We've supplied boards, motors and mouldings to drone builders for years. Light show companies now want a complete aircraft from us: a caged quadcopter that carries a colour lamp and flies in formation by the hundred. I'd plan on 10,000 a year. We'll sell the spares too, so a crew must be able to replace a broken corner in the field without stripping the rest, and change batteries without tools.

It has to fit the transport cases, so no more than 460 x 460 x 200 mm, and under 750 g ready to fly. It stands on flat ground before take-off. Crews use four-cell packs of 15.4 V nominal and plan on an average draw of 100 W, with 18 minutes of running per charge. The lamp is 24 W, any colour including white, seen from below and from all sides. It needs a position fix good to 2 cm and must hold its place in a 10 m/s wind. Show sites are full of phones, so losing one radio band mustn't lose the aircraft. It works outdoors from -20 to 60 °C, in dew but not in rain. They do bump: brushing a net or another aircraft mustn't bring the propellers into contact with it, and whatever stands highest must take a 20 N knock at its tip.

We have moulding, press and machine shops, a board line and a finishing shop, plus regular suppliers for castings, extrusions, sheet metal, rubber, composites, springs, cable sets and the usual catalogue parts. Use whichever suits.

# The design

**What the show asks of the aircraft**

The brief fixes the energy: 100 W for 0.3 h is 30 Wh. The pack weighs 188 g, over a quarter of the aircraft, so it also governs the layout. The other cases are full thrust at each arm's tip, a 10 m/s wind, a 20 N knock at the highest point, and the heat of a 24 W lamp.

**Design decisions**

1. **Four 178 mm propellers, 200 mm apart.** This leaves 22 mm between neighbouring discs and gives 416 mm overall. With the same gaps, 203 mm propellers need about 466 mm and miss the 460 mm limit. Propellers of 152 mm would fit, but need about 17% more rotor power for the same lift.

2. **Motors hang under the arms.** The discs then turn level with the cage's rim, 54 mm above the ground. On top of the arms the hubs would start at about 95 mm. The rim would have to rise with them, and the arms would lie in the wash.

3. **The cage is four equal baskets with four guards above.** A one-piece cage would need a 416 mm moulding, and one broken rib would scrap it. Each basket has a flat floor to stand on. Its rim runs inward as two legs, which lie beside the neighbours' legs and end in a quarter ring round the lamp. Twelve clips tie the legs in pairs. The blade tips clear the basket by about 8 mm. Both pieces are PA6-GF30, for stiffness in thin bars.

4. **The frame is a stamped sandwich.** Four 3 mm arms lie between two 1 mm plates, all in aluminium 7075-T6. Carbon sheet would be lighter, but must be routed piece by piece, and we need 40,000 arms a year. An arm of glass-filled nylon, at about 6 GPa, would bend about twelve times as far with the same section. Two pressed pins set each arm's angle. Their play in the top plate allows about 0.5 mm at the rotor.

5. **The battery goes in from above and the lamp hangs below.** The lamp needs a clear view down, so the pack drops through a roof hatch on to a fixed XT60 socket. The top plate carries the socket's flange, so plugging in doesn't load the solder. The cover has two toes and a thumb latch.

6. **The lamp's heat sink sits in the open, under the belly.** Its 28 fins give about 80 cm² of surface. An opal globe 83 mm across screws into its skirt by a thread one turn long. A chimney carries the lamp's wires up past the belly's floor, so water on the floor can't run down to the lamp.

7. **The satellite antenna stands on the nose, 181 mm high.** There the battery and rotors don't shade it. The compasses sit high at the tail, away from the battery's current.

8. **Two data radios use different bands, with Wi-Fi besides.** Their foil antennas lie on the plastic hood's walls.

**Rotor drives and arms**

All four are direct drives.

- **Hover:** the parts add up to about 699 g, or 6.9 N. The centre of mass lies about 6 mm ahead of the middle, so the front rotors carry 6/100 = 6% more, about 1.8 N each.
- **Torque:** I estimate 0.025 N m at 1.6 N of thrust, so hover takes about 0.028 N m against 0.04 rated. Full thrust of 4.4 N takes about 0.069 against 0.08 peak.
- **Current:** at 8 mN m per ampere, full thrust takes about 8.6 A per motor, against 10 A.
- **Bearings:** two 3 x 7 x 3 mm ball bearings, 6.8 mm between centres. Thrust presses the bell toward its base.
- **Arm:** it is free for 95 mm and 8.2 x 3 mm in section. At 4.4 N it bends 4.4 x 95³/(3 x 71,700 x 18.5) = about 1 mm. At the outer screw hole the nominal stress is 4.4 x 99/8 = about 55 MPa. The hole's notch about doubles that to 110 MPa, still under the alloy's fatigue strength of about 160 MPa and its yield of about 500 MPa.

**Power and leads**

- The pack gives 34.65 Wh and 45 A, and the whole aircraft draws 42 A at peak. The fuse is 50 A and the socket 60 A.
- Three phase wires run under each arm through two staked clips, and are soldered to the drive board's open underside.
- Signal leads have plugs, and loops to plug them in by. The top plate is notched for them.

**How the pieces are made**

- Stamped: plates and arms. The arms' small holes are drilled and the pin holes reamed.
- Extruded and sawn: root blocks. Turned: stack posts.
- Injection moulded: guards, baskets, clips, propellers, shells, cover, tray and antenna housing. Ribs and walls carry draft. The cover needs one slide for its toes.
- Die cast, then turned and tapped: heat sink.
- Blow moulded: globe, with its thread on the outside, where the mould sets the size.
- Die cut: globe seal and battery pad.
- Board line: four boards, varnished against dew.
- Bought: motors, battery, socket, radios, receiver, antennas, thermal pad, warning label, grommets, screws, nuts and pins.

**Assembly, and repair in the field**

1. Screw posts, battery socket and tray to the top plate.
2. Press the pins into the arms. Clamp the arms between the plates, into the root blocks.
3. Stick on the radios and compass board. Fit the flight controller with its leads, then the drive board, and solder the socket.
4. Fit the hood, then the antenna tower.
5. Fit guards and motors. Solder the phase wires and stake their clips.
6. Screw the heat sink and lamp board to the belly, with the thermal pad between them, and lay in the globe's seal. Turn the aircraft on its back. Close the belly over the lamp's lead, plug it in, and test the drives.
7. Fit the propellers by their dots: one for anticlockwise, two for clockwise.
8. Snap on the baskets, drive their screws and add the leg clips. Screw in the globe.
9. Drop in the pack and close the cover.

To change a basket, unscrew the globe, since the ring can't pass it, take off six leg clips and one screw, then pull it off its four snaps. The other three baskets' screws hold the belly meanwhile.

Shoulder screws hold the motors and baskets. They clamp metal on metal, so creep in the nylon can't loosen them.

**Check against the brief**

| Target | Verdict |
|---|---|
| 460 x 460 x 200 mm | Met: 416 x 416 x 181 mm |
| Under 750 g | To be weighed: the parts add up to about 699 g, and the changes below add to that |
| 10,000 a year | Processes chosen for it; cost not worked out |
| 15.4 V, 100 W, 18 minutes | Missed. 30 of 34.65 Wh at 100 W, but steady hover at 7.5 A (115 W) empties the pack in 18 minutes, and at 699 g with the lamp at full it takes more |
| 24 W lamp, all colours | Partly missed: it dims at 80 °C, so full white won't last a whole flight in hot air |
| Seen from below and all sides | Met, with thin shadows from the ribs: the globe hangs between 42 and 6 mm above the ground, below the body and rotors |
| 2 cm position fix | To be tested |
| 10 m/s wind | To be tested. With the whole 416 x 181 mm outline taken as solid, drag is about 5.4 N, which asks 2.2 N of each rotor against 4.4 N |
| Loss of one radio band | Second band fitted; to be tested |
| -20 to 60 °C, dew | To be tested; boards are varnished, but the motors have only bearing shields, and need rust-proof bearings if dew harms them. The pack runs warmer than the air and gives less in the cold, so cells rated for both ends have to be confirmed before release |
| Propellers clear of nets and neighbours | Missed with a slack net, otherwise to be tested. A taut net or another cage meets the rim first, but the rim can bend (how far in a bump has to be worked out against the blades' clearance on the outside, about 16 mm at the rim and 11 mm at its ribs), and a slack net, thin objects and fingers can pass between the ribs |
| 20 N at the highest tip | To be tested: a forward knock puts about 83 N on each of the tower's two screws |
| Stands on flat ground | Met: four flat floors, 200 mm apart, round a centre of mass 6 mm off the middle; the globe ends 6 mm above the ground |
| Battery without tools | Met: a thumb opens the latch, and a ribbon pulls the pack off its fixed socket |
| Corner replaced in the field | Partly met: a basket, or a guard with its motor's screws. A motor or arm is a workshop job, since the motor's wires are soldered inside |

There is no stop button on the aircraft. The ground station disarms it, and the drives stop when their signal ends. Fingers fit between the ribs, and still will when these stand closer, so a yellow label on the battery cover, where the crew reach for the pack, says to keep hands off until the drives are disarmed.

These changes aren't in the model below yet, and all four hold up its release:

1. Set the ribs of baskets and guards closer, until a slack net can't reach the blades; the spacing has to be tested, and costs some thrust.
2. Divide each arm just outside the body by a screwed joint, with a plug in the motor's leads, so that a crew can change the whole corner. The joint has to hold the arm's angle as well as the pins do, and the plug needs a firm place above the blades, which pass about 15 mm under the arm.
3. Deepen the heat sink's fins for full white in 60 °C air; their surface has to be worked out. They already fill the gap under the belly, so the lamp must hang lower and the baskets stand taller, for which 19 mm are left under 200 mm.
4. Weigh the result, for which 51 g are left under 750 g, and find a motor and propeller that bring the average draw, lamp included, down to 100 W. If none does, ask the buyer whether a higher draw will do, with a larger pack that may take the aircraft over 750 g.

design.py (build123d, millimetres) builds the pieces and their assembly, and ends with product, the parts list, where each made piece names the folder of its shop programs. Its other words: bodies: what moves as one, the first standing still; joins: how the copies of a body hold; joints: a tree, each at 0 in the pose drawn; cables: drawn only; order: each copy with the way it comes from, and how far; show: about six seconds of the product at work; yearly: how many are made in a year; spec: the ratings, loads, sizes and flows of such a product; drives: what moves each axis; balances: it walks, flies, swims or balances. Part 1 of 2:

FILE: design.py
"""Caged light show quadcopter, 416 x 416 x 181 mm, 699 g. The antenna is the nose and points to -y."""
import functools
import math

from build123d import *


# ---- Layout. Heights are above the floor; a station is a distance from the middle along an arm.
ROTOR_XY = 100
ROTOR_STATION = ROTOR_XY * math.sqrt(2)
ARM_ANGLES = (225, 315, 45, 135)  # rotors 1 to 4; 1 and 3 turn anticlockwise seen from above
WALL = 1.2
DRAFT = 1

# ---- Arms and centre frame
ARM_Z, ARM_T, ARM_W = 75.5, 3, 8.2
ARM_TOP = ARM_Z + ARM_T
ARM_ROOT = 24.8
ARM_TIP_D, ARM_CORNER = 22, 1.5
ARM_SCREWS = (33, 42)
ARM_PINS, PIN_D, PIN_HOLE, PIN_SLIP = (27.5, 37.5), 2.5, 2.48, 2.55  # ISO 2338 m6 pins, pressed into holes of the arm that are reamed undersize, set its angle on the top plate
CLIP_STATIONS, CLIP_SWELL_D, PEG_Y, PEG_HOLE, PEG_SINK = (92.5, 116.5), 13, 4.3, 1.5, 2.3
M2_CLOSE, M2_CLEAR, M25_CLEAR, PILOT_D, TAPPING_CLEAR = 2.2, 2.4, 2.9, 1.8, 2.5
PLATE_T = 1
PLATE_TOP, PLATE_BOTTOM = ARM_TOP + PLATE_T, ARM_Z - PLATE_T
PLATE_CORNER = 2
# The top plate is notched at the tail and the sides for the controller's leads, and at the nose for the battery's socket
TOP_PLATE = ((10, 20), (10, 44), (17, 44), (21, 36), (29, 36), (36, 29), (31, 22), (31, 11.5), (21.5, 11.5), (21.5, -11.5), (31, -11.5), (31, -22), (36, -29), (29, -36), (29, -46),
             (21.5, -46), (21.5, -40), (7.9, -40), (7.9, -29))
TOP_PLATE_WINDOW = (24, 24, 5)
BOTTOM_PLATE = ((22, 31), (28.2, 36), (36, 28.2), (34.5, 22), (34.5, -22), (36, -28.2), (28.2, -36), (22, -30.5))
BOTTOM_WINDOW = ((13, 27.5), (30.5, 10), (30.5, -10), (14, -26.5))
BLOCK_L, BLOCK_BAR, BLOCK_W, BLOCK_STEM = 14.5, 4.5, 8.8, 5
RING_SCREW = 37.5
# Where a screw holds plastic, its shoulder seats on the metal behind and its head only nips the plastic
MOTOR_SHOULDER_D, CAGE_SHOULDER_D, SHOULDER_PLAY, NIP = 3, 4, 0.2, 0.04

# ---- Cage. Rib paths are (radius from the rotor's axis, height).
RIB_ANGLES = (-93, -31, 31, 93)
RIB, TIE, RIM, RING = (2.5, 3.6), (2.3, 3.2), (2.3, 3.6), (2.8, 4)  # bars: width, height
BAR_DRAFT, KNEE_R = 6, 5
RIM_R, RIM_Z, RIM_BLEND = 106, 54, 25
LEG_OFFSET, RING_R, RING_GAP = 1.25, 42, 0.15
RING_EAR_D, RING_EAR_H = 7.4, 3.4
PIP_STATIONS, PIP_SHIFT, PIP_L, PIP_PROUD, PIP_H, POST_H = (54, 90, 124), 2.6, 2.2, 0.4, 1.1, 1.8
LEG_CLIP_L, LEG_CLIP_T, LEG_CLIP_BARB = 2.8, 0.8, 0.5  # between each pair of pips a clip ties two legs together
FLOOR_R, FLOOR_Z = 39, RIB[1] / 2
FRONT_RIB = ((FLOOR_R - 0.4, FLOOR_Z), (64, FLOOR_Z), (99.5, 32), (101.8, RIM_Z), (104.3, RIM_Z))
SIDE_RIB = (FRONT_RIB[0], (70.5, FLOOR_Z), *FRONT_RIB[2:])
INNER_RIB = (FRONT_RIB[0], (62, FLOOR_Z), (97.6, 47), (ROTOR_STATION - RING_R, RIM_Z))
SOCKET_R, SOCKET_T, SOCKET_L, SOCKET_BOTTOM, SOCKET_TOP = 105.4, 4.6, 27.5, 49.5, 57.5
SLOT_R, SLOT_T, SLOT_L = 105.2, 2, 23.5
TONGUE_T, TONGUE_L, TONGUE_DEPTH, HUMP_H, STOP_Y = 1.8, 19, 7, 4, 4.7
TONGUE_POINT, SLOT_MOUTH = (2, 15, 0.9), 0.4  # lead-ins: the point's height, length and thickness; the slot's chamfer
BARB, BARB_L, CATCH_RAMP = 0.5, 6, 45  # a barb's back is a ramp, so that a firm pull draws it out
BARB_Z = RIM_Z - BARB / math.tan(math.radians(CATCH_RAMP))
GUARD_RIB = ((12.6, 82.7), (84, 80.7), (101, 69.2), (103.3, SOCKET_TOP - 1))
TIE_R = 65
CUP_D, CUP_BOTTOM, CUP_TOP, CUP_WALL, CUP_FLOOR, CUP_BOSS_D = 26.6, 70.2, 84.5, 1.3, 1.4, 3.4
GUSSET_Z, GUSSET_FOOT, GUSSET_END = 77.6, 18, 34

# ---- Motor (2204 outrunner) and propeller (7 x 3.5 inch). Motor heights are from its mounting face.
# The propeller's seat is serrated and bites into the hub; it is drawn plain
BELL_D, BELL_FROM, BELL_TO, SEAT_H, SEAT_D = 27.9, 6.3, 14, 16, 11
BASE_D, BASE_T, MOTOR_PCD, MOTOR_OPENING = 22, 4, 12, 6  # the usual four M2 on a 12 mm circle
STATOR_D, STACK_H, STATOR_MID, COIL_H, TUBE_D, TUBE_H = 22, 4, 8.8, 6.4, 8.8, 12
BEARING, BEARING_LEVELS = (3, 7, 3), (2.2, 9)  # 683ZZ
STUD_D, STUD_L = 5, 13  # M5 propeller shaft
HUB_D, HUB_H = 13.5, 6
HUB_Z = ARM_Z - SEAT_H - HUB_H
# radius, leading edge, trailing edge, height above the hub's foot, blade angle, thickness
BLADE = ((4.5, 3.5, -3.5, 3, 24, 3), (12, 5, -5.2, 3, 26, 2.4), (20, 7, -8.6, 2.9, 25, 2), (28, 8, -11, 2.7, 23, 1.8), (45, 7.8, -10.3, 2.1, 17.5, 1.6),
         (65, 6.8, -8, 1.3, 12.5, 1.4), (79, 5.4, -5.7, 0.8, 10, 1.3), (85, 3.2, -4.7, 0.5, 9.5, 1.25), (88.9, -1.6, -4.2, 0.3, 9, 1.2))
BLADE_LAND, BLADE_CAMBER = 0.8, 0.04  # blunt edges
MARK_D, MARK_H, MARK_PITCH, MARK_R, MARK_STATION = 1.2, 0.4, 2.2, 5.6, 61  # one dot for anticlockwise, two for clockwise, on the hub's nut side and under each collar

# ---- Body. Outlines are the right half from tail to nose, as (height, points)
SEAM_Z, BELT_TOP, ROOF_Z, BELLY_Z = 76, 79.5, 117, 60.8
BELT = ((29, 46), (39.5, 35.5), (39.5, -25), (39.5, -36), (39.5, -47), (22, -64), (16, -70))
SHOULDER = ((24.5, 40.5), (31.5, 33.5), (32.3, -11), (29.8, -20), (30, -35), (24, -48), (16, -53))
ROOF = ((20, 25.5), (24.2, 22.5), (25.4, -12), (25.3, -20), (24.6, -38), (20.5, -50), (15.5, -52))
FLANKS = ((82.5, ((28.6, 45.5), (38.8, 35.3), (38.8, -23.5), (37.6, -34), (35.3, -43), (22.3, -58.3), (16, -62))),
          (97, ((26.5, 43), (35.2, 34.4), (35.5, -17.5), (32.2, -27), (31.3, -38), (23.1, -53), (16, -57.3))),
          (111.5, SHOULDER))
DECK = ((112.8, ((23.8, 39.2), (30.3, 32.8), (31, -11), (28.9, -20), (29.1, -35.3), (23.4, -48.2), (15.9, -52.7))),
        (113.4, ((23, 27), (28.6, 23.5), (30, -11), (28.4, -20), (28.5, -35.6), (23, -48.4), (15.8, -52.6))))
BELLY = ((BELLY_Z, ((23.5, 38), (32.5, 29), (32.5, -20), (32.2, -28), (31, -36), (18.5, -52), (13, -54.5))),
         (71.5, ((27.7, 44.1), (37.9, 34), (37.9, -24), (37.9, -35), (37.9, -45), (20.5, -57), (14, -59.5))),
         (74.3, ((28.9, 45.9), (39.4, 35.4), (39.4, -25), (39.4, -36), (39.4, -46.9), (21.4, -62.2), (15.4, -67.3))))
CORNER_RUN, SEAM_LAND = 2.2, 0.8
LIP_H, LIP_T, LIP_PLAY = 1.5, 1, 0.15
COLLAR_FROM, COLLAR_END, COLLAR_W, BAND_STATION, BAND_W, BAND_H, BAND_SLOT = 46, 70.5, 10.6, 67, 2.6, 0.5, (1, 6)
KEEL_Z, KEEL_W, WIRE_WAY, COLLAR_PLAY = 72.7, 6.4, 4.8, 0.25
FOOT_Z, FOOT_FROM, FOOT_TO, FOOT_W, FOOT_LEAN = RIM_Z + RING_EAR_H / 2 + 0.4, 33.6, 43, 11.5, 3.6
VENT_L, VENT_H = 18, 1.4
FLOOR_VENTS = ((-8, -47), (0, -47), (8, -47), (-8, 33), (0, 33), (8, 33))  # they drain the belly too
SHELL_BOSSES, BOSS_D, PILOT_DEPTH = ((-13, 41), (13, 41), (-26.3, -43), (26.3, -43)), 4.4, 10
HATCH, HATCH_Y, COAMING_Z, HATCH_PLAY = (46, 64.2, 4), -8.5, 114.2, 0.15
COAMING_T = 1.5  # at the nose the hatch's rim is one with the wall behind the antenna holder
HATCH_FRONT, HATCH_REAR = HATCH_Y - HATCH[1] / 2, HATCH_Y + HATCH[1] / 2
COVER_TOP, COVER_LAND, COVER_NOSE = 121, 0.6, -49.5
COVER_CROWN = ((15.5, 24.3), (18.3, 21.5), (18.6, -12), (18.4, -20), (17.8, -34), (15, -42), (11, -44))
COVER_HOLLOW, COVER_LIP, COVER_LIP_L = ((41, 63, 6), (33, 57, 6)), 1.5, 44
LABEL, LABEL_Y = (28, 20, 0.25), -10  # warning on the cover's flat top
TOE_X, TOE_L, TOE_REACH, COVER_PIVOT, COVER_TILT = 11, 8, 1.1, -41, 4
# The cover's latch is a U spring with a square barb, in a thumb recess of the rear deck
LATCH_W, LATCH_T, LATCH_GAP, LATCH_BEND_Z, LATCH_TOP, LATCH_BARB, LATCH_DRAFT = 15, 1.4, 1.2, 100, 115.5, 0.8, 3.5
RECESS_W, RECESS_Z, LEDGE_Y = 16, 110.5, 31.1

# ---- Antenna tower
TOWER_Y, TOWER_TOP, TOWER_D, TOWER_BAND_D, TOWER_BAND_TOP = -58, 181, 25.4, 27.6, 134
HOLDER_Z, HOLDER_TOP, HOLDER_W, HOLDER_BACK, HOLDER_CORNER, HOLDER_FRONT = 80.6, 116.5, 35.2, -43.6, -68.4, -70.6
NECK_D, NECK_TOP, BULGE_Z, EAR_X, EAR_TOP = 29.2, 127, 96, 14.5, 124.5
SPIGOT_D, SPIGOT_H = 26.2, 5
PILLARS, PILLAR_D, PILLAR_TOP, SEAT_FLOOR = ((-10.5, -54), (10.5, -54)), 8, 108, 2
HELIX_D, HELIX_H, HELIX_SCREW = 21, 56, 6
RECEIVER, RECEIVER_Z, DECK_HOLE_Y = (26, 22), 99, -50.5

# ---- Lamp
GLOBE = ((0, 6.2), (16, 6.8), (29, 9.8), (38, 15.5), (41.5, 24), (39.5, 32), (34.8, 39), (33, 42.5))
SINK_R, SKIRT_Z = GLOBE[-1]  # only the outside of a blown neck is exact, so it goes into a skirt of the heat sink and its shoulder stops there
GLOBE_WALL, GLOBE_NECK_D, NECK_PITCH, NECK_RELIEF = 1, 60, 3, 3.15
THREAD_H, THREAD_CREST, THREAD_ANGLE, THREAD_PLAY = 0.9, 0.7, 60, 0.2
THREAD_Z = SKIRT_Z + 0.9  # where the globe's thread begins
SINK_Z, SINK_TOP, FIN_COUNT, FIN_T = 50.8, 52.4, 28, 1.9
FIN_FROM, FIN_DRAFT = (11.5, 18), 3  # long and short fins in turn
SINK_STOCK, SINK_SCREW_R = 0.4, 24.2
CHIMNEY_D, CHIMNEY_BORE, CHIMNEY_TOP, CHIMNEY_PLAY = 16.5, 13.5, 63.2, 0.25  # it leads the lamp's wires dry into the belly, and stands above its floor
LAMP_D, LAMP_T, LAMP_HOLE_D, LAMP_SOCKET_Y = 54, 1.6, 10, -10.5
THERMAL_D, THERMAL_BORE, THERMAL_T = 44, 24, 1
LAMP_Z = SINK_Z - 0.8 * THERMAL_T  # the pad is squeezed by a fifth
SEAL_Z, SEAL_D, SEAL_BORE, SEAL_T = LAMP_Z - 0.2, 62, 55, 3
GLOBE_TOP = SEAL_Z - 0.7 * SEAL_T  # the seal is squeezed by 30%

# ---- Battery and electronics, all
PACK, PACK_CORNER, PACK_BEVEL, PACK_NOTCH = (45.2, 63.4, 34), 4, 2.5, (9, 3, 4.5)  # a hard case, in which the cells have room to swell
RIBBON, BUTTON_D, BUTTON_AT = (30, 12, 2.6, 0.4), 8, (13, -4)
TRAY_RISE, TRAY_FLOOR, TRAY_SIDE, TRAY_END, TRAY_FIN, TRAY_TOP, TRAY_FRONT_TOP, TRAY_PLAY = 1.7, 2.9, 18, 20.3, 10.8, 108, 96, 0.3
TRAY_WALL, TRAY_TAPER = 1.4, 0.23
TRAY_SCREWS = [(x, y) for x in (-27.5, 27.5) for y in (-17, 17)]
PACK_Z = PLATE_TOP + TRAY_FLOOR
PAD, PAD_Y = (24, 10, 5), 8  # the pack squeezes the foam by a third
STACK_PITCH = 30.5  # the usual flight stack pattern
STACK = [(x * STACK_PITCH / 2, y * STACK_PITCH / 2) for x in (-1, 1) for y in (-1, 1)]
DRIVE_Z, DRIVE_T, CONTROLLER_Z, CONTROLLER_T = 65.5, 1.6, 71.2, 1.2
DRIVE_OUTLINE = ((11, 37.5), (18, 30.5), (30.5, 18), (30.5, -18), (18, -30.5), (18, -51.5))
CONTROLLER_OUTLINE = ((18, 22), (29.5, 11), (29.5, -11), (18, -22))
POST_D, POST_SHANK, POST_SHOULDER = 5, 3.5, 74.4
GROMMET_D, GROMMET_GROOVE = 6.6, 4.8
PHASE_X, PHASE_YS = 28.5, (8, 0, -8)  # motor lead pads of one channel
XT60, XT60_Y, XT60_PITCH, XT60_ENTRY, XT60_PIN = (15.5, 8.1), -35, 7.2, 7.5, 3.5  # XT60 plug pair
XT60_FLANGE, XT60_SCREWS = (27, 4), (-10.25, 10.25)
COMPASS, COMPASS_X, COMPASS_Z, COMPASS_SOCKET = (11, 23, 1), -15.5, 97, (1.8, -5)  # high on the tail, far from the battery's current
RADIO, MODEM, RADIO_Y, RADIO_Z = (16, 16), (16, 28), 8.4, 100
FOIL, FOIL_Y, FOIL_ZS = (30, 7, 0.3), 6, (105, 88.5)
PHASE_WIRE, COAX_WIRE = 1.2, 0.8  # 24 AWG and 50 ohm
SIGNAL_WIRE, SIGNAL_PITCH = 0.8, 1.25  # 28 AWG in JST GH plugs
SOCKET_H, SOCKET_SIDE, SOCKET_MOUTH, PLUG_OUT = 3.6, (4.2, 8.2, 4), 2.5, 3.7  # JST GH: a plug stands this far out of its socket
SIGNAL_X, SIGNAL_Y, MODEM_Y, END_SOCKET_Y, RTK_X, LINK_Y = 26, 4.8, -6, 17.8, 6.5, 33.8  # sockets on the boards
RTK_LOOP_Z, RTK_LOOP = 72.2, ((12.5, -29.5), (22.5, -34), (28, -40.5), (23, -47.5), (17, -47), (12.5, -44), (4.5, -42), (1, -44.5))  # loop of the receiver's lead

UP, DOWN = (Align.CENTER, Align.CENTER, Align.MIN), (Align.CENTER, Align.CENTER, Align.MAX)


def polar(radius, angle, z=0, aside=0):
    a = math.radians(angle)
    return (radius * math.cos(a) - aside * math.sin(a), radius * math.sin(a) + aside * math.cos(a), z)


def level(z):
    return Plane.XY.offset(z)


def radial(angle):
    """The upright plane through the axis: x runs outward, y up."""
    return Plane(origin=(0, 0, 0), x_dir=polar(1, angle), z_dir=polar(1, angle - 90))


def across(angle, station):
    """The plane square to an arm: x runs sideways, y up, the normal outward."""
    return Plane(origin=polar(station, angle), x_dir=polar(1, angle + 90), z_dir=polar(1, angle))


def both_sides(half):
    return [*((-x, y) for x, y in half), *half[::-1]]


def flat(points, plane=Plane.XY):
    return plane * Face(Wire.make_polygon([(x, y, 0) for x, y in points]))


def patch(x0, x1, width, z, angle=0, y=0):
    """A level rectangle from x0 to x1 along the direction angle."""
    return Face(Wire.make_polygon([polar(x, angle, z, y + s * width / 2) for x, s in ((x0, -1), (x1, -1), (x1, 1), (x0, 1))]))


def outline(z, half, inset=0):
    """A level section of the body with soft corners, drawn in by inset."""
    p = [Vector(x, y, z) for x, y in both_sides(half)]
    ways = [(b - a).normalized() for a, b in zip(p, p[1:] + p[:1])]
    inward = [Vector(-w.Y, w.X, 0) for w in ways]
    p = [q + (inward[k - 1] + inward[k]) * (inset / (1 + inward[k - 1].dot(inward[k]))) for k, q in enumerate(p)]
    runs = [min(CORNER_RUN, 0.4 * (b - a).length) for a, b in zip(p, p[1:] + p[:1])]
    edges = []
    for k, q in enumerate(p):
        edges.append(Edge.make_bezier(q - ways[k - 1] * runs[k - 1], q, q + ways[k] * runs[k]))
        edges.append(Edge.make_line(q + ways[k] * runs[k], p[(k + 1) % len(p)] - ways[k] * runs[k]))
    return Face(Wire(edges))


def bar(path, size, side):
    """A cage bar: round above and below, its flanks drafted from the parting. side is level and square to the path's start."""
    width, height = size
    sin, cos = math.sin(math.radians(BAR_DRAFT)), math.cos(math.radians(BAR_DRAFT))
    r = (width * cos - height * sin) / 2 / (1 - sin)
    x, y = r * cos, height / 2 - r + r * sin
    with BuildPart() as swept:
        with BuildSketch(Plane(origin=path @ 0, x_dir=side, z_dir=path % 0)):
            with BuildLine():
                for s in (1, -1):
                    Polyline((s * x, -y), (s * width / 2, 0), (s * x, y))
                    ThreePointArc((x, s * y), (0, s * height / 2), (-x, s * y))
            make_face()
        sweep(path=path)
    return swept.part


def rib(points, angle, size):
    """A bar in an upright plane; a short last leg takes a tight knee."""
    with BuildLine() as path:
        radii = [KNEE_R if math.dist(a, b) > KNEE_R else 0.6 * size[1] for a, b in zip(points[1:], points[2:])]
        FilletPolyline(*(polar(r, angle, z) for r, z in points), radius=radii)
    return bar(path.wire(), size, polar(1, angle + 90))


def level_bar(path, size):
    return bar(path, size, Vector(0, 0, 1).cross(path % 0))


# ======== Cage. Origin on the rotor's axis at the floor, x outward along the arm.
def legs():
    """Each leg of a basket: a frame whose x runs along the brace from the middle, and the side of it that the leg lies on."""
    return [(Location((-ROTOR_STATION, 0, 0), (0, 0, 45 * s)), -s) for s in (1, -1)]


@functools.cache
def make_basket():
    reach = ROTOR_XY - LEG_OFFSET
    corner = ROTOR_XY + math.sqrt(RIM_R ** 2 - reach ** 2)
    (start, knee), (end, other) = [[(frame * Location((x, side * LEG_OFFSET, RIM_Z))).position for x in (RING_R, corner)] for frame, side in legs()]
    with BuildLine() as hoop:
        Line(start, knee)
        ThreePointArc(knee, (RIM_R, 0, RIM_Z), other)
        Line(other, end)
    with BuildSketch() as lobe:
        make_face([*hoop.edges(), Edge.make_line(end, start)])
        fillet(lobe.vertices().sort_by(Axis.X)[-2:], RIM_BLEND)
    rim = Wire([e for e in lobe.edges() if e.center().X > start.X + 1]).moved(Location((0, 0, RIM_Z - lobe.vertices()[0].Z)))
    sweep_angle = 45 - math.degrees(RING_GAP / RING_R)
    quarter = Edge.make_three_point_arc(*(Vector(polar(RING_R, a, RIM_Z)) - (ROTOR_STATION, 0, 0) for a in (-sweep_angle, 0, sweep_angle)))
    with BuildLine() as pentagon:
        FilletPolyline(*(polar(FLOOR_R, a, FLOOR_Z) for a in (*RIB_ANGLES, 180)), radius=2, close=True)
    with BuildPart() as basket:
        add([level_bar(rim, RIM), level_bar(quarter, RING), level_bar(pentagon.wire(), RIB)])
        for angle in RIB_ANGLES:
            for height in (SOCKET_TOP, SOCKET_BOTTOM):
                extrude(patch(SOCKET_R - SOCKET_T / 2, SOCKET_R + SOCKET_T / 2, SOCKET_L, RIM_Z, angle), height - RIM_Z, taper=DRAFT)
            add(rib(FRONT_RIB if abs(angle) < 45 else SIDE_RIB, angle, TIE))
            # The tongue's slot; its lower half is wider, and leaves a ledge for the barb
            extrude(patch(SLOT_R - SLOT_T / 2, SLOT_R + SLOT_T / 2, SLOT_L, RIM_Z, angle), SOCKET_TOP - RIM_Z, taper=-DRAFT, mode=Mode.SUBTRACT)
            extrude(patch(SLOT_R - SLOT_T / 2, SLOT_R + SLOT_T / 2 + BARB, SLOT_L, RIM_Z, angle), SOCKET_BOTTOM - RIM_Z, taper=-DRAFT, mode=Mode.SUBTRACT)
            extrude(patch(SLOT_R - SLOT_T / 2, SLOT_R + SLOT_T / 2, SLOT_L, SOCKET_TOP - 2 * SLOT_MOUTH, angle), 3 * SLOT_MOUTH, taper=-math.degrees(math.atan(0.5)), mode=Mode.SUBTRACT)
        add(rib(INNER_RIB, 180, TIE))
        # Ear for the screw into the frame
        with BuildSketch(level(RIM_Z)) as ear:
            with Locations((RING_SCREW - ROTOR_STATION, 0)):
                Circle(RING_EAR_D / 2)
                Rectangle(RING_R - RING_SCREW, RING_EAR_D, align=(Align.MIN, Align.CENTER))
        extrude(amount=FOOT_Z - RIM_Z, taper=2 * DRAFT)
        extrude(ear.sketch, RING_EAR_H - FOOT_Z + RIM_Z, dir=(0, 0, -1), taper=2 * DRAFT)
        with Locations((RING_SCREW - ROTOR_STATION, 0, RIM_Z)):
            Cylinder((CAGE_SHOULDER_D + SHOULDER_PLAY) / 2, 2 * RING_EAR_H, mode=Mode.SUBTRACT)
        # Pips on the legs keep the clips in their places; a post stands where each leg meets the ring
        for frame, side in legs():
            for station in PIP_STATIONS:
                middle = station + side * PIP_SHIFT
                foot = frame * patch(middle - PIP_L / 2, middle + PIP_L / 2, RIM[0] + PIP_PROUD - 0.2, RIM_Z, y=side * (LEG_OFFSET + PIP_PROUD / 2 + 0.1))
                extrude(foot, RIM[1] / 2 + PIP_H, dir=(0, 0, 1), taper=BAR_DRAFT)
            with Locations(frame * Location((RING_R, side * (LEG_OFFSET + 0.3), RIM_Z))):
                Cone(RIM[0] / 2, RIM[0] / 2 - 0.3, RING[1] / 2 + POST_H, align=UP)
    return basket.part


def make_leg_clip():
    """Snaps round two legs from below. Origin between the legs' centre lines, x along them."""
    inner, under, over = LEG_OFFSET + RIM[0] / 2, -RIM[1] / 2, RIM[1] / 2
    outer, crest = inner + LEG_CLIP_T, over - 0.2
    with BuildPart() as clip:
        with BuildSketch(Plane.YZ) as section:
            Polygon(*both_sides(((inner, under), (inner, crest - 0.6), (inner - LEG_CLIP_BARB, crest), (inner + 0.2, over + 0.7), (outer, over + 0.7), (outer, under - LEG_CLIP_T))), align=None)
            fillet(section.vertices().group_by(Axis.Y)[0], LEG_CLIP_T + 0.3)
            fillet(section.vertices().filter_by_position(Axis.Y, under - 0.01, under + 0.01), 0.4)
        extrude(amount=LEG_CLIP_L / 2, both=True)
    return clip.part


@functools.cache
def make_guard():
    (r0, z0), (r1, z1) = GUARD_RIB[:2]
    tie_z = z0 + (z1 - z0) * (TIE_R - r0) / (r1 - r0)
    outer, inner, floor = CUP_D / 2, CUP_D / 2 - CUP_WALL, ARM_TOP + CUP_FLOOR
    tip, (point_h, point_l, point_t) = SOCKET_TOP - TONGUE_DEPTH, TONGUE_POINT
    with BuildPart() as guard:
        for angle in RIB_ANGLES:
            add(rib(GUARD_RIB, angle, RIB))
        split(bisect_by=level(SOCKET_TOP))
        for a, b in zip(RIB_ANGLES, RIB_ANGLES[1:]):
            add(level_bar(Edge.make_line(polar(TIE_R, a, tie_z), polar(TIE_R, b, tie_z)), TIE))
        # Motor cup: a floor on the arm's tip, a skirt round the motor's base
        with BuildSketch(Plane.XZ):
            Polygon((0, ARM_TOP), (inner - 0.1, ARM_TOP), (inner, CUP_BOTTOM), (outer - 0.15, CUP_BOTTOM), (outer, z0), (outer - 0.05, CUP_TOP + 0.1),
                    (inner + 0.1, CUP_TOP + 0.1), (inner, floor), (0, floor), align=None)
        revolve()
        extrude(patch(-inner - 0.5, inner + 0.5, WALL + 0.2, floor, 90), CUP_TOP - floor - 0.2, taper=DRAFT)
        extrude(patch(0, inner + 0.5, WALL + 0.2, floor), CUP_TOP - floor - 0.4, taper=DRAFT)
        with Locations((0, 0, floor)):
            Cone(CUP_BOSS_D / 2 + 0.1, CUP_BOSS_D / 2, CUP_TOP - floor + 0.1, align=UP)
        extrude(patch(inner - 2, outer + 1, ARM_W + 0.2, ARM_TOP, 180), CUP_BOTTOM - ARM_TOP - 1, taper=-DRAFT, mode=Mode.SUBTRACT)  # for the arm and the leads
        with Locations((0, 0, floor)), PolarLocations(MOTOR_PCD / 2, 4, 45):
            Cylinder((MOTOR_SHOULDER_D + SHOULDER_PLAY) / 2, 2 * CUP_FLOOR + 1, mode=Mode.SUBTRACT)
        for angle in RIB_ANGLES:
            loft([patch(r0 - 0.1, GUSSET_FOOT, 1.5, GUSSET_Z, angle), patch(r0 - 0.1, GUSSET_END, 2.1, z0 - 0.8, angle)], ruled=True)
            # Tongue: a round head with two stops above the socket, a barbed blade in it
            x0, x1 = SLOT_R - TONGUE_T / 2, SLOT_R + TONGUE_T / 2
            head = [(0, TONGUE_L), (0.4, TONGUE_L - 1.5), (0.75, TONGUE_L - 5), (1, TONGUE_L - 11)]
            loft([patch(x0 + 0.1 * f, x1 - 0.1 * f, w, SOCKET_TOP + HUMP_H * f, angle) for f, w in head])
            loft([patch(x0, x1, TONGUE_L, SOCKET_TOP, angle), patch(x0 + 0.05, x1 - 0.05, TONGUE_L - 0.1, tip + point_h, angle),
                  patch(SLOT_R - point_t / 2, SLOT_R + point_t / 2, point_l, tip, angle)], ruled=True)
            for y in (-STOP_Y, STOP_Y):
                loft([patch(SLOT_R, SOCKET_R + SOCKET_T / 2 - 0.2, 1.2, SOCKET_TOP, angle, y), patch(SLOT_R, x1, 1, SOCKET_TOP + 0.7 * HUMP_H, angle, y)], ruled=True)
            loft([patch(SLOT_R, x1 - 0.1, BARB_L - 0.1, RIM_Z + 0.05, angle), patch(SLOT_R, x1 + BARB, BARB_L, BARB_Z, angle),
                  patch(SLOT_R, SLOT_R + point_t / 2 - 0.1, BARB_L - 0.2, tip + 0.2, angle)], ruled=True)
    return guard.part


def blade_line(row, hand, f):
    """A point of a blade's mean line, from the leading edge (f = 0) to the trailing edge (f = 1)."""
    r, lead, trail, z, angle, _ = row
    y = lead + (trail - lead) * f
    return Vector(r, hand * y, z + y * math.tan(math.radians(angle)) + 4 * BLADE_CAMBER * (lead - trail) * f * (1 - f))


def blade_section(row, hand):
    shape = ((0, 0), (0.12, 0.65), (0.35, 1), (0.7, 0.65), (1, 0))
    top, bottom = [[blade_line(row, hand, f) + (0, 0, s * (BLADE_LAND + (row[5] - BLADE_LAND) * t) / 2) for f, t in shape] for s in (1, -1)]
    return Face(Wire([Edge.make_spline(top), Edge.make_line(top[-1], bottom[-1]), Edge.make_spline(bottom[::-1]), Edge.make_line(bottom[0], top[0])]))


def hand_marks(hand):
    """The dots of a hand, side by side."""
    return GridLocations(MARK_PITCH, 1, 1 if hand > 0 else 2, 1)


def propeller(hand):
    """Origin at the hub's foot. hand 1 lifts when it turns anticlockwise seen from above."""
    with BuildPart() as prop:
        blade = loft([blade_section(row, hand) for row in BLADE])
        add(blade.rotate(Axis.Z, 180))
        with BuildSketch(Plane.XZ):
            Polygon((STUD_D / 2 + 0.05, 0), (HUB_D / 2 - 0.1, 0), (HUB_D / 2, HUB_H / 2), (HUB_D / 2 - 0.1, HUB_H), (STUD_D / 2 + 0.05, HUB_H), align=None)
        revolve(revolution_arc=360)
        with Locations((0, MARK_R)), hand_marks(hand):
            Cone(MARK_D / 2, MARK_D / 2 - 0.1, MARK_H, align=UP, mode=Mode.SUBTRACT)
    return prop.part


def make_propeller_ccw():
    return propeller(1)


def make_propeller_cw():
    return propeller(-1)


# ======== Frame
PEGS, PEG_HEAD_H = [(s, y) for s in CLIP_STATIONS for y in (-PEG_Y, PEG_Y)], (PEG_SINK - PEG_HOLE) / 2


def make_arm():
    """Origin in the middle of the aircraft, on the arm's underside."""
    with BuildPart() as arm:
        with BuildSketch() as plan:
            with Locations((ARM_ROOT, 0)):
                Rectangle(ROTOR_STATION - ARM_ROOT, ARM_W, align=(Align.MIN, Align.CENTER))
            with Locations((ROTOR_STATION, 0)):
                Circle(ARM_TIP_D / 2)
            with Locations(*((s, y) for s in CLIP_STATIONS for y in (-2, 2))):
                Circle(CLIP_SWELL_D / 2 - 2)
            fillet([v for v in plan.vertices() if abs(abs(v.Y) - ARM_W / 2) < 0.01], ARM_CORNER)
        extrude(amount=ARM_T)
        for d, places in arm_holes():
            with Locations(*places):
                Cylinder(d / 2, 3 * ARM_T, mode=Mode.SUBTRACT)
        with Locations(*((x, y, ARM_T) for x, y in PEGS)):
            Cone(PEG_HOLE / 2, PEG_SINK / 2, PEG_HEAD_H, align=DOWN, mode=Mode.SUBTRACT)
    return arm.part


def arm_holes():
    return [(PEG_HOLE, PEGS), (PIN_HOLE, [(s, 0) for s in ARM_PINS]), (M2_CLOSE, [(ROTOR_STATION + x, y) for x, y, _ in (polar(MOTOR_PCD / 2, a) for a in ARM_ANGLES)]),
            (M25_CLEAR, [(s, 0) for s in ARM_SCREWS]), (MOTOR_OPENING, [(ROTOR_STATION, 0)])]


ARM_SCREW_PLACES = [polar(s, a)[:2] for a in ARM_ANGLES for s in ARM_SCREWS]
ARM_PIN_PLACES = [polar(s, a)[:2] for a in ARM_ANGLES for s in ARM_PINS]
SOCKET_SCREWS = [(x, XT60_Y) for x in XT60_SCREWS]
TOP_PLATE_HOLES = [(PIN_SLIP, ARM_PIN_PLACES), (M2_CLEAR, STACK), (TAPPING_CLEAR, [*SHELL_BOSSES, *TRAY_SCREWS]), (M25_CLEAR, [*ARM_SCREW_PLACES, *SOCKET_SCREWS])]
BOTTOM_PLATE_HOLES = [(M25_CLEAR, ARM_SCREW_PLACES)]


def make_top_plate():
    with BuildPart() as plate:
        with BuildSketch() as plan:
            Polygon(*both_sides(TOP_PLATE), align=None)
            fillet(plan.vertices(), PLATE_CORNER)
            RectangleRounded(*TOP_PLATE_WINDOW, mode=Mode.SUBTRACT)
        extrude(amount=PLATE_T)
        for d, places in TOP_PLATE_HOLES:
            with Locations(*places):
                Cylinder(d / 2, 3 * PLATE_T, mode=Mode.SUBTRACT)
    return plate.part


def make_bottom_plate():
    with BuildPart() as plate:
        with BuildSketch() as plan:
            Polygon(*both_sides(BOTTOM_PLATE), align=None)
            Polygon(*both_sides(BOTTOM_WINDOW), align=None, mode=Mode.SUBTRACT)
            fillet(plan.vertices(), PLATE_CORNER)
        extrude(amount=PLATE_T)
        for d, places in BOTTOM_PLATE_HOLES:
            with Locations(*places):
                Cylinder(d / 2, 3 * PLATE_T, mode=Mode.SUBTRACT)
    return plate.part


BLOCK_H, BLOCK_TAP_DEPTH = PLATE_BOTTOM - FOOT_Z - WALL, 7
BLOCK_SECTION = both_sides(((BLOCK_L / 2, 0), (BLOCK_L / 2, -BLOCK_BAR), (BLOCK_STEM / 2, -BLOCK_BAR), (BLOCK_STEM / 2, -BLOCK_H)))


def make_root_block():
    """A slice of T section: the bar takes the arm's screws, the stem the cage's. Origin in the middle of its top."""
    with BuildPart() as block:
        extrude(flat(BLOCK_SECTION, Plane.XZ), BLOCK_W / 2, both=True)
        with Locations(*((s - RING_SCREW, 0) for s in ARM_SCREWS)):
            Cylinder(2.5 / 2, BLOCK_BAR, align=DOWN, mode=Mode.SUBTRACT)
        with Locations((0, 0, -BLOCK_H)):
            Cylinder(2.5 / 2, BLOCK_TAP_DEPTH, align=UP, mode=Mode.SUBTRACT)
            Cylinder(2.05 / 2, BLOCK_TAP_DEPTH + 2, align=UP, mode=Mode.SUBTRACT)
    return block.part


POST_L = ARM_TOP - DRIVE_Z - DRIVE_T
GROMMET_L = POST_SHOULDER - DRIVE_Z - DRIVE_T


def make_stack_post():
    """Tapped M2 right through. Origin at its foot, on the drive board."""
    with BuildPart() as post:
        with BuildSketch(Plane.XZ):
            Polygon((1, 0), (POST_SHANK / 2 - 0.2, 0), (POST_SHANK / 2, 0.2), (POST_SHANK / 2, GROMMET_L), (POST_D / 2, GROMMET_L), (POST_D / 2, POST_L), (1, POST_L), align=None)
        revolve()
    return post.part


CLIP_W, CLIP_FOOT, CLIP_DEPTH, CLIP_WAY, PEG_D = 3.2, 0.9, PHASE_WIRE + 0.3, 3 * PHASE_WIRE + 0.8, PEG_HOLE - 0.15


def wire_clip_blank(peg_length):
    """A saddle under the arm, round the three motor leads. Origin on the arm's underside."""
    half = ((PEG_Y + 1.1, 0), (PEG_Y + 1, -CLIP_FOOT), (CLIP_WAY / 2 + 1.3, -CLIP_FOOT), (CLIP_WAY / 2 + 0.7, -CLIP_DEPTH - CLIP_FOOT))
    with BuildPart() as clip:
        extrude(flat(both_sides(half), Plane.YZ), CLIP_W / 2, both=True)
        extrude(flat(both_sides(((CLIP_WAY / 2 + 0.1, 0), (CLIP_WAY / 2, -CLIP_DEPTH))), Plane.YZ), CLIP_W, both=True, mode=Mode.SUBTRACT)
        with Locations((0, -PEG_Y), (0, PEG_Y)):
            Cylinder(PEG_D / 2, peg_length, align=UP)
    return clip.part


def make_wire_clip():
    """Its pegs are heat-staked flush into the arm's countersinks."""
    with BuildPart() as clip:
        add(wire_clip_blank(ARM_T))
        with Locations((0, -PEG_Y, ARM_T), (0, PEG_Y, ARM_T)):
            Cone(PEG_HOLE / 2, PEG_SINK / 2, PEG_HEAD_H, align=DOWN)
    return clip.part


# ======== Body. The shells share the aircraft's origin.
@functools.cache
def flank_body(inset):
    """The upper body from the seam to the roof; with an inset, the room inside it."""
    drop = 0.9 * inset
    with BuildPart() as body:
        loft([outline(SEAM_Z - inset, BELT, inset - 0.05), outline(BELT_TOP - drop / 2, BELT, inset), outline(FLANKS[0][0] - drop / 2, FLANKS[0][1], inset)], ruled=True)
        loft([outline(z - drop / 2, half, inset) for z, half in FLANKS])
        loft([outline(FLANKS[-1][0] - drop / 2, SHOULDER, inset), *(outline(z - drop * 1.1, half, 1.2 * inset) for z, half in DECK), outline(ROOF_Z - inset, ROOF, 1.2 * inset)], ruled=True)
    return body.part


def holder_seat(grow):
    """The nose's recess for the antenna holder. Its floor is thicker than the walls, since the tower stands on it."""
    with BuildPart() as seat:
        extrude(patch(-HOLDER_BACK - 0.1 - grow, 90, HOLDER_W - 0.4 + 2 * grow, HOLDER_Z - grow * SEAT_FLOOR / WALL, -90), 45, taper=-DRAFT / 2)
    return seat.part


def hatch(grow, z):
    with BuildSketch(level(z)) as opening:
        with Locations((0, HATCH_Y)):
            RectangleRounded(HATCH[0] + 2 * grow, HATCH[1] + 2 * grow, HATCH[2] + grow)
    return opening.sketch


def thumb_recess(grow):
    """The hollow in the rear deck round the cover's latch."""
    with BuildPart() as recess:
        extrude(patch(HATCH_REAR - 2, 50, RECESS_W + 2 * grow, RECESS_Z - grow, 90), 10, taper=-DRAFT)
    return recess.part


def nose_relief(grow):
    """The roof falls away under the cover's nose, which dips as its tail is lifted."""
    top, run = ROOF_Z - grow, 15
    with BuildPart() as relief:
        extrude(flat(((COVER_PIVOT, top), (COVER_PIVOT, top + 5), (COVER_PIVOT - run, top + 5), (COVER_PIVOT - run, top - run * math.tan(math.radians(COVER_TILT)))), Plane.YZ), 40, both=True)
    return relief.part


@functools.cache
def make_upper_shell():
    top = ARM_TOP + COLLAR_PLAY + 1
    with BuildPart() as room:
        add(flank_body(WALL))
        add(holder_seat(WALL), mode=Mode.SUBTRACT)
        extrude(hatch(COAMING_T, COAMING_Z), 6, taper=-DRAFT, mode=Mode.SUBTRACT)
        add([thumb_recess(WALL), nose_relief(WALL)], mode=Mode.SUBTRACT)
        for x, y in SHELL_BOSSES:  # each boss is tied to the wall beside it
            with BuildSketch(level(PLATE_TOP)):
                with Locations((x, y)):
                    Circle(BOSS_D / 2)
                    Rectangle(7, BOSS_D - 1.4, rotation=90 if y > 0 else -90 + math.copysign(55, x), align=(Align.MIN, Align.CENTER))
            extrude(amount=ROOF_Z - PLATE_TOP - 2, taper=-DRAFT / 2, mode=Mode.SUBTRACT)
    with BuildPart() as shell:
        add(flank_body(0))
        add([holder_seat(0), thumb_recess(0), nose_relief(0)], mode=Mode.SUBTRACT)
        for angle in ARM_ANGLES:  # collars over the arms, each with a slotted band
            extrude(flat(both_sides(((COLLAR_W / 2 - 0.5, top), (COLLAR_W / 2 - 0.1, top - 0.4), (COLLAR_W / 2, SEAM_Z))), across(angle, COLLAR_END)), COLLAR_END - COLLAR_FROM, dir=polar(-1, angle))
            extrude(patch(BAND_STATION - BAND_W / 2, BAND_STATION + BAND_W / 2, COLLAR_W - 2, top, angle), BAND_H, taper=20)
            extrude(patch(BAND_STATION - BAND_SLOT[0] / 2, BAND_STATION + BAND_SLOT[0] / 2, BAND_SLOT[1], top - 0.1, angle), 2 * BAND_H, taper=-5, mode=Mode.SUBTRACT)
        add(room.part, mode=Mode.SUBTRACT)
        for angle in ARM_ANGLES:
            extrude(patch(COLLAR_FROM, COLLAR_END + 1, ARM_W + 2 * COLLAR_PLAY, ARM_TOP + COLLAR_PLAY, angle), -4, taper=-DRAFT, mode=Mode.SUBTRACT)
        extrude(hatch(-0.05, RECESS_Z - 2), ROOF_Z - RECESS_Z + 3, taper=-DRAFT / 2, mode=Mode.SUBTRACT)
        extrude(patch(HATCH_REAR - 2, LEDGE_Y, RECESS_W, RECESS_Z, 90), -2, taper=DRAFT, mode=Mode.SUBTRACT)  # the latch passes the recess's floor, and catches under its edge
        with Locations(*((x, y, PLATE_TOP) for x, y in SHELL_BOSSES)):
            Cone(PILOT_D / 2, PILOT_D / 2 - 0.09, PILOT_DEPTH, align=UP, mode=Mode.SUBTRACT)
        # Hollow pillars carry the antenna holder's screws
        with Locations(*((x, y, HOLDER_Z) for x, y in PILLARS)):
            Cone(PILLAR_D / 2, PILLAR_D / 2 - 0.4, PILLAR_TOP - HOLDER_Z, align=UP)
        with Locations(*((x, y, PILLAR_TOP - 1.5) for x, y in PILLARS)):
            Cone(PILLAR_D / 2 - WALL, PILLAR_D / 2 - WALL - 0.4, PILLAR_TOP - 1.5 - HOLDER_Z + SEAT_FLOOR + 0.1, align=DOWN, mode=Mode.SUBTRACT)
            Cylinder(TAPPING_CLEAR / 2, 4, mode=Mode.SUBTRACT)
        with BuildSketch(level(HOLDER_Z)):
            with Locations((0, DECK_HOLE_Y)):
                RectangleRounded(9, 6, 2)
        extrude(amount=-SEAT_FLOOR - 0.2, mode=Mode.SUBTRACT)
    return shell.part


def vent_places():
    (x0, y0), (x1, y1) = BELT[4:6]
    return [Location((s * (x0 + x1) / 2, (y0 + y1) / 2, SEAM_Z - VENT_H), (0, 0, s * math.degrees(math.atan2(y0 - y1, x0 - x1)))) for s in (1, -1)]


@functools.cache
def make_lower_shell():
    lip = WALL + LIP_PLAY
    (z0, floor), (z1, chine), (z2, _) = BELLY
    with BuildPart() as shell:
        loft([*(outline(z, half) for z, half in BELLY), outline(SEAM_Z - SEAM_LAND, BELT), outline(SEAM_Z, BELT, -0.05)], ruled=True)
        loft([outline(SEAM_Z, BELT, lip), outline(SEAM_Z + LIP_H, BELT, lip + 0.05)], ruled=True)
        for k, angle in enumerate(ARM_ANGLES):
            keel = ((COLLAR_W / 2, SEAM_Z), (COLLAR_W / 2 - 0.1, ARM_Z - 1), (KEEL_W / 2, KEEL_Z))
            extrude(flat(both_sides(keel), across(angle, COLLAR_END)), COLLAR_END - COLLAR_FROM, dir=polar(-1, angle))
            extrude(patch(BAND_STATION - BAND_W / 2, BAND_STATION + BAND_W / 2, KEEL_W - 0.4, KEEL_Z, angle), -BAND_H, taper=20)
            with Locations(Location(polar(MARK_STATION, angle, KEEL_Z), (0, 0, angle))), hand_marks((-1) ** k):
                Cone(MARK_D / 2 - 0.1, MARK_D / 2, MARK_H, align=DOWN)
            loft([patch(FOOT_FROM, FOOT_TO, FOOT_W, FOOT_Z, angle), patch(FOOT_FROM - 0.3, FOOT_TO + FOOT_LEAN, FOOT_W + 1.5, z1 - 0.5, angle)], ruled=True)  # foot for the cage's ring
        loft([outline(z0 + WALL, floor, 0.7), outline(z1 + 0.7, chine, WALL), outline(z2 + 1.4, BELT, lip + LIP_T), outline(SEAM_Z + LIP_H + 1, BELT, lip + LIP_T - 0.1)], ruled=True, mode=Mode.SUBTRACT)
        for angle in ARM_ANGLES:
            loft([patch(FOOT_FROM + 1.1, FOOT_TO - 0.9, FOOT_W - 2 * WALL, FOOT_Z + WALL, angle), patch(FOOT_FROM + 0.8, FOOT_TO + FOOT_LEAN - 0.7, FOOT_W - 0.9, z1 + 1, angle)], ruled=True, mode=Mode.SUBTRACT)
            way = ((COLLAR_W / 2 + 0.3, SEAM_Z + LIP_H + 1), (COLLAR_W / 2 + 0.2, SEAM_Z), (ARM_W / 2 + COLLAR_PLAY + 0.05, SEAM_Z), (ARM_W / 2 + COLLAR_PLAY, ARM_Z - COLLAR_PLAY),
                   (WIRE_WAY / 2 + 0.3, ARM_Z - COLLAR_PLAY), (WIRE_WAY / 2, KEEL_Z + WALL))
            extrude(flat(both_sides(way), across(angle, COLLAR_END + 1)), COLLAR_END + 1 - COLLAR_FROM, dir=polar(-1, angle), mode=Mode.SUBTRACT)
            with Locations(polar(RING_SCREW, angle, FOOT_Z)):
                Cylinder((CAGE_SHOULDER_D + SHOULDER_PLAY) / 2, 3 * WALL, mode=Mode.SUBTRACT)
        with Locations(*vent_places()):
            Box(VENT_L, 9, VENT_H + LIP_H + 1, align=UP, mode=Mode.SUBTRACT)
        with BuildSketch(level(BELLY_Z)):
            Circle(CHIMNEY_D / 2 + CHIMNEY_PLAY)
            with PolarLocations(SINK_SCREW_R, 4):
                Circle(M2_CLEAR / 2)
            with Locations(*FLOOR_VENTS):
                SlotOverall(7, 2, rotation=90)
        extrude(amount=WALL + 0.1, mode=Mode.SUBTRACT)
    return shell.part


BARB_TOP, LATCH_Y = RECESS_Z - WALL - 0.1, ROOF[0][1] + 0.3 + LATCH_GAP / 2  # the latch bends round LATCH_Y
LATCH_KNEE = (LATCH_Y + 3, 105.5)  # where the barb's lead-in begins


def latch_flanks(grow=0):
    """The wedge between the latch's drafted sides."""
    with BuildPart() as wedge:
        extrude(patch(HATCH_REAR - 3, LEDGE_Y + 4, LATCH_W + 2 * grow, ROOF_Z + COVER_LAND, 90), LATCH_BEND_Z - ROOF_Z - 4, taper=LATCH_DRAFT)
    return wedge.part


@functools.cache
def make_battery_cover():
    """Two toes go under the hatch's front rim; the tail is pressed down until the latch clicks. A thumb pushes the latch forward and lifts it."""
    under, side, front, rear = COVER_TOP - WALL, HATCH[0] / 2 - HATCH_PLAY, HATCH_FRONT + HATCH_PLAY, HATCH_REAR - HATCH_PLAY
    toe_top, toe_tip, tail, tab, bend = COAMING_Z - 0.1, HATCH_FRONT - TOE_REACH, ROOF[0][1], LEDGE_Y - 0.1, LATCH_GAP / 2
    toe = ((front + WALL + 0.2, under + 0.2), (front + WALL, toe_top - WALL), (toe_tip, toe_top - WALL + 0.1), (toe_tip, toe_top - 0.3), (toe_tip + 0.4, toe_top), (front, toe_top), (front, under + 0.2))
    with BuildPart() as latch:
        with BuildSketch(Plane.YZ):
            with BuildLine():
                Polyline((LATCH_Y - bend - LATCH_T, LATCH_BEND_Z), (tail - LATCH_T, ROOF_Z + COVER_LAND), (tail, ROOF_Z + COVER_LAND), (LATCH_Y - bend, LATCH_BEND_Z))
                Polyline((LATCH_Y + bend, LATCH_BEND_Z), (LATCH_KNEE[0] - LATCH_T, LATCH_KNEE[1] + 0.3), (tab - LATCH_T - 0.2, BARB_TOP), (tab - LATCH_T - 0.1, LATCH_TOP), (tab - 0.1, LATCH_TOP),
                         (tab, BARB_TOP), (LEDGE_Y + LATCH_BARB, BARB_TOP), (LEDGE_Y + LATCH_BARB - 0.05, BARB_TOP - 0.5), LATCH_KNEE, (LATCH_Y + bend + LATCH_T, LATCH_BEND_Z))
                for radius in (bend, bend + LATCH_T):
                    CenterArc((LATCH_Y, LATCH_BEND_Z), radius, 180, 180)
            make_face()
        extrude(amount=LATCH_W, both=True)
        add(latch_flanks(), mode=Mode.INTERSECT)
    with BuildPart() as cover:
        loft([outline(ROOF_Z, ROOF), outline(ROOF_Z + COVER_LAND, ROOF, 0.03), outline(COVER_TOP - 0.4, COVER_CROWN), outline(COVER_TOP, COVER_CROWN, 2)], ruled=True)
        for size, z, y in zip(COVER_HOLLOW, (ROOF_Z, under), (HATCH_Y, HATCH_Y + 2)):
            with BuildSketch(level(z)):
                with Locations((0, y)):
                    RectangleRounded(*size)
        loft(ruled=True, mode=Mode.SUBTRACT)
        extrude(patch(-HOLDER_BACK - 0.3, 60, HOLDER_W + 0.4, ROOF_Z, -90), 5, taper=-DRAFT, mode=Mode.SUBTRACT)
        split(bisect_by=Plane.XZ.offset(-COVER_NOSE), keep=Keep.BOTTOM)
        add(latch.part)
        for s in (1, -1):
            extrude(flat(toe, Plane.YZ.offset(s * TOE_X)), TOE_L / 2, both=True)
            # Lips place the cover in the hatch, and keep its toes from sliding out
            extrude(patch(HATCH_Y - COVER_LIP_L / 2, HATCH_Y + COVER_LIP_L / 2, WALL, ROOF_Z, 90, s * (side - WALL / 2)), -COVER_LIP, taper=5 * DRAFT)
            extrude(patch(rear - WALL - 0.2, rear, TOE_L - 2, under, 90, s * (RECESS_W + TOE_L) / 2), ROOF_Z - COVER_LIP - under, taper=DRAFT)
    return cover.part


def holder_plan(z, inset):
    x, back, corner = HOLDER_W / 2 - inset, HOLDER_BACK - inset, HOLDER_CORNER + inset
    with BuildSketch(level(z)) as plan:
        with BuildLine():
            Polyline((x, corner), (x, back), (-x, back), (-x, corner))
            ThreePointArc((-x, corner), (0, HOLDER_FRONT + inset), (x, corner))
        make_face()
        fillet(plan.vertices(), 1.2 if inset < 1 else 0.5)
    return plan.face().moved(Location((0, 0, z - plan.face().center().Z)))

@functools.cache
def make_antenna_holder():
    shelf = HOLDER_TOP - WALL
    with BuildPart() as holder:
        loft([holder_plan(HOLDER_Z, 0.32), holder_plan(HOLDER_TOP, 0)], ruled=True)
        with Locations((0, TOWER_Y - 0.1, HOLDER_TOP)):
            Cone(-HOLDER_FRONT + TOWER_Y - 1, NECK_D / 2 - 0.3, HOLDER_TOP - BULGE_Z, align=DOWN)
        with Locations((0, TOWER_Y, HOLDER_TOP)):
            Cone(NECK_D / 2 - 0.25, NECK_D / 2 - 0.35, NECK_TOP - HOLDER_TOP, align=UP)
        # The back wall rises into two ears
        loft([patch(-HOLDER_BACK + 0.1, -HOLDER_BACK + 8, 2 * EAR_X + 1, HOLDER_TOP, -90), patch(-HOLDER_BACK + 0.3, -HOLDER_BACK + 1.6, 2 * EAR_X, EAR_TOP, -90)], ruled=True)
        loft([holder_plan(HOLDER_Z, 1.35), holder_plan(shelf, 1.67)], ruled=True, mode=Mode.SUBTRACT)
        with Locations((0, TOWER_Y, HOLDER_TOP)):
            Cone(SPIGOT_D / 2 - 0.02, SPIGOT_D / 2 + 0.08, NECK_TOP - HOLDER_TOP, align=UP, mode=Mode.SUBTRACT)
        with Locations(*((x, y, shelf) for x, y in PILLARS)):
            Cone(BOSS_D / 2, BOSS_D / 2 + 0.1, shelf - PILLAR_TOP, align=DOWN)
        with Locations(*((x, y, PILLAR_TOP) for x, y in PILLARS)):
            Cone(PILOT_D / 2, PILOT_D / 2 - 0.07, shelf - PILLAR_TOP, align=UP, mode=Mode.SUBTRACT)
        with BuildSketch(level(HOLDER_TOP)):
            with Locations((0, TOWER_Y)):
                Circle(2)
                with GridLocations(1, 2 * HELIX_SCREW, 1, 2):
                    Circle(M2_CLEAR / 2)
            for s in (1, -1):  # air slots in the front corners
                Polygon(*[(s * x, y) for x, y in ((15.7, -66.4), (15.7, -59.5), (14.6, -63.5), (12.4, -67.2))][::s], align=None)
        extrude(amount=-WALL - 0.1, mode=Mode.SUBTRACT)
    return holder.part


def make_antenna_cover():
    """Origin on its axis, where it seats on the holder."""
    r, band, spigot, height, step = TOWER_D / 2, TOWER_BAND_D / 2, SPIGOT_D / 2, TOWER_TOP - NECK_TOP, TOWER_BAND_TOP - NECK_TOP
    with BuildPart() as cover:
        with BuildSketch(Plane.XZ) as section:
            Polygon((0, height), (0, height - WALL), (r - WALL - 0.1, height - WALL), (r - WALL + 0.45, -SPIGOT_H), (spigot - 0.05, -SPIGOT_H), (spigot, 0), (band, 0),
                    (band - 0.1, step), (r + 0.4, step + 2), (r, height), align=None)
            fillet(section.vertices().group_by(Axis.Y)[-1].sort_by(Axis.X)[-1], 1.3)
        revolve()
    return cover.part


TRAY_INSIDE = (PACK[0] / 2 + TRAY_PLAY, HATCH_Y - PACK[1] / 2 - TRAY_PLAY, HATCH_Y + PACK[1] / 2 + TRAY_PLAY)  # side, front, rear


def make_battery_tray():
    """Walls the pack in on all four sides. It stands on ribs, so that its floor covers the screw heads. Origin under the ribs, in the middle of the aircraft."""
    side, front, rear = TRAY_INSIDE
    fin_x = TRAY_END - TRAY_FIN / 2
    walls = [*((side, 2 * TRAY_SIDE, angle, 0, TRAY_TOP) for angle in (0, 180)), *((rear, TRAY_FIN, 90, x, TRAY_TOP) for x in (-fin_x, fin_x)), (-front, 2 * TRAY_END, -90, 0, TRAY_FRONT_TOP)]
    with BuildPart() as tray:
        with BuildSketch(level(TRAY_RISE)):
            with Locations((0, front - TRAY_WALL)):
                Rectangle(2 * TRAY_END, rear - front + 2 * TRAY_WALL, align=(Align.CENTER, Align.MIN))
            Rectangle(2 * (side + TRAY_WALL), 2 * TRAY_SIDE)
            with Locations(*((x - math.copysign(BOSS_D / 2, x), y) for x, y in TRAY_SCREWS)):
                SlotCenterToCenter(BOSS_D, BOSS_D + 0.6)
            RectangleRounded(*TOP_PLATE_WINDOW, mode=Mode.SUBTRACT)
            with Locations((0, XT60_Y)):  # the socket and its screws
                RectangleRounded(XT60_FLANGE[0], XT60[1] + 1, 1, mode=Mode.SUBTRACT)
            with Locations((0, rear)):  # the stack's lead
                RectangleRounded(2 * (TRAY_END - TRAY_FIN), 8, 1, mode=Mode.SUBTRACT)
        extrude(amount=TRAY_FLOOR - TRAY_RISE)
        for s in (1, -1):
            extrude(patch(front + 1, rear, WALL, TRAY_RISE, 90, s * (TRAY_END - WALL)), -TRAY_RISE, taper=DRAFT)
        for start, length, angle, aside, top in walls:
            loft([patch(start, start + TRAY_WALL, length, TRAY_FLOOR, angle, aside),
                  patch(start + TRAY_TAPER, start + TRAY_WALL - TRAY_TAPER, length - 1, top - PLATE_TOP, angle, aside)], ruled=True)
        with Locations(*TRAY_SCREWS):
            Cylinder(BOSS_D / 2 + 0.25, TRAY_RISE, align=UP)
            with Locations((0, 0, TRAY_RISE)):
                Cone(BOSS_D / 2 + 0.25, BOSS_D / 2 + 0.15, 7 - TRAY_RISE, align=UP)
            Cone(PILOT_D / 2 - 0.07, PILOT_D / 2, 7, align=UP, mode=Mode.SUBTRACT)
    return tray.part


def make_battery_pad():
    with BuildPart() as pad:
        with BuildSketch():
            RectangleRounded(*PAD[:2], 2)
        extrude(amount=PAD[2])
    return pad.part


# ======== Lamp
def thread_turn(z, root, crest, tip):
    """One right-hand turn of the neck's thread, from the height z on the globe's parting line: a ridge from the radius root to crest, where it is tip wide."""
    foot = tip + 2 * (crest - root) * math.tan(math.radians(THREAD_ANGLE / 2))
    with BuildPart() as turn:
        with BuildSketch(Plane.XZ):
            Polygon((root, z - foot / 2), (crest, z - tip / 2), (crest, z + tip / 2), (root, z + foot / 2), align=None)
        sweep(path=Helix(NECK_PITCH, NECK_PITCH, crest, center=(0, 0, z), mode=Mode.PRIVATE), is_frenet=True)
    return turn.part.rotate(Axis.Z, 90)


def globe_skin(inset):
    """The globe's room to its outer skin, with the thread that the mould forms, or to a skin further in."""
    neck, ends = GLOBE_NECK_D / 2 - inset, ((1, 0), (-0.3, 1))
    with BuildPart() as bulb:
        with BuildSketch(Plane.XZ):
            with BuildLine():
                skin = Spline(*GLOBE, tangents=ends, mode=Mode.PRIVATE)
                marks = [(skin @ (k / 12), skin % (k / 12)) for k in range(12)]
                curve = Spline(*(p + Vector(-t.Y, t.X) * inset for p, t in marks), (SINK_R - 0.7 * inset, SKIRT_Z - inset), tangents=ends)
                Polyline(curve @ 1, (neck, SKIRT_Z - inset), (neck, GLOBE_TOP), (0, GLOBE_TOP), curve @ 0)
            make_face()
        revolve()
        if not inset:
            add(thread_turn(THREAD_Z, neck - 0.1, neck + THREAD_H, THREAD_CREST))
    return bulb.part


def make_globe():
    with BuildPart() as globe:
        add(globe_skin(0))
        add(globe_skin(GLOBE_WALL), mode=Mode.SUBTRACT)
    return globe.part


def make_globe_seal():
    """Lies in the relief behind the skirt's thread, which keeps it from falling out."""
    with BuildPart() as seal:
        with BuildSketch():
            Circle(SEAL_D / 2)
            Circle(SEAL_BORE / 2, mode=Mode.SUBTRACT)
        extrude(amount=SEAL_T)
    return seal.part


NECK_CORE = GLOBE_NECK_D + 2 * THREAD_PLAY  # the skirt's bore
GROOVE_D, GROOVE_TIP = NECK_CORE + 2 * THREAD_H, THREAD_CREST + THREAD_PLAY
GROOVE_Z, RELIEF_D = THREAD_Z + THREAD_PLAY, GROOVE_D + 0.4  # the seal keeps the lower flanks together


def heat_sink_casting():
    bore, land, end, core = CHIMNEY_BORE / 2, SEAL_BORE / 2, SKIRT_Z - SINK_STOCK, NECK_CORE / 2 - SINK_STOCK
    with BuildPart() as sink:
        with BuildSketch(Plane.XZ):
            Polygon((bore + 0.6, SINK_Z), (land - 0.1, SINK_Z), (land, SEAL_Z - SINK_STOCK), (core - 0.4, SEAL_Z - SINK_STOCK), (core, end), (SINK_R - 0.25, end), (SINK_R, SINK_Z),
                    (SINK_R - 0.05, SINK_TOP), (CHIMNEY_D / 2 + 0.5, SINK_TOP), (CHIMNEY_D / 2 - 0.1, CHIMNEY_TOP), (bore, CHIMNEY_TOP), align=None)
        revolve()
        for k in range(FIN_COUNT):
            extrude(patch(FIN_FROM[k % 2], SINK_R - 0.2, FIN_T, SINK_TOP, 360 * k / FIN_COUNT), BELLY_Z - SINK_TOP - 0.5, taper=FIN_DRAFT)
        with Locations((0, 0, SINK_TOP)), PolarLocations(SINK_SCREW_R, 4):
            Cone(2.7, 2.25, BELLY_Z - SINK_TOP, align=UP)
        with Locations((0, 0, LAMP_Z)), PolarLocations(SINK_SCREW_R, 4):  # seats for the lamp board
            Cone(2, 2.1, SINK_Z - LAMP_Z, align=UP)
    return sink.part
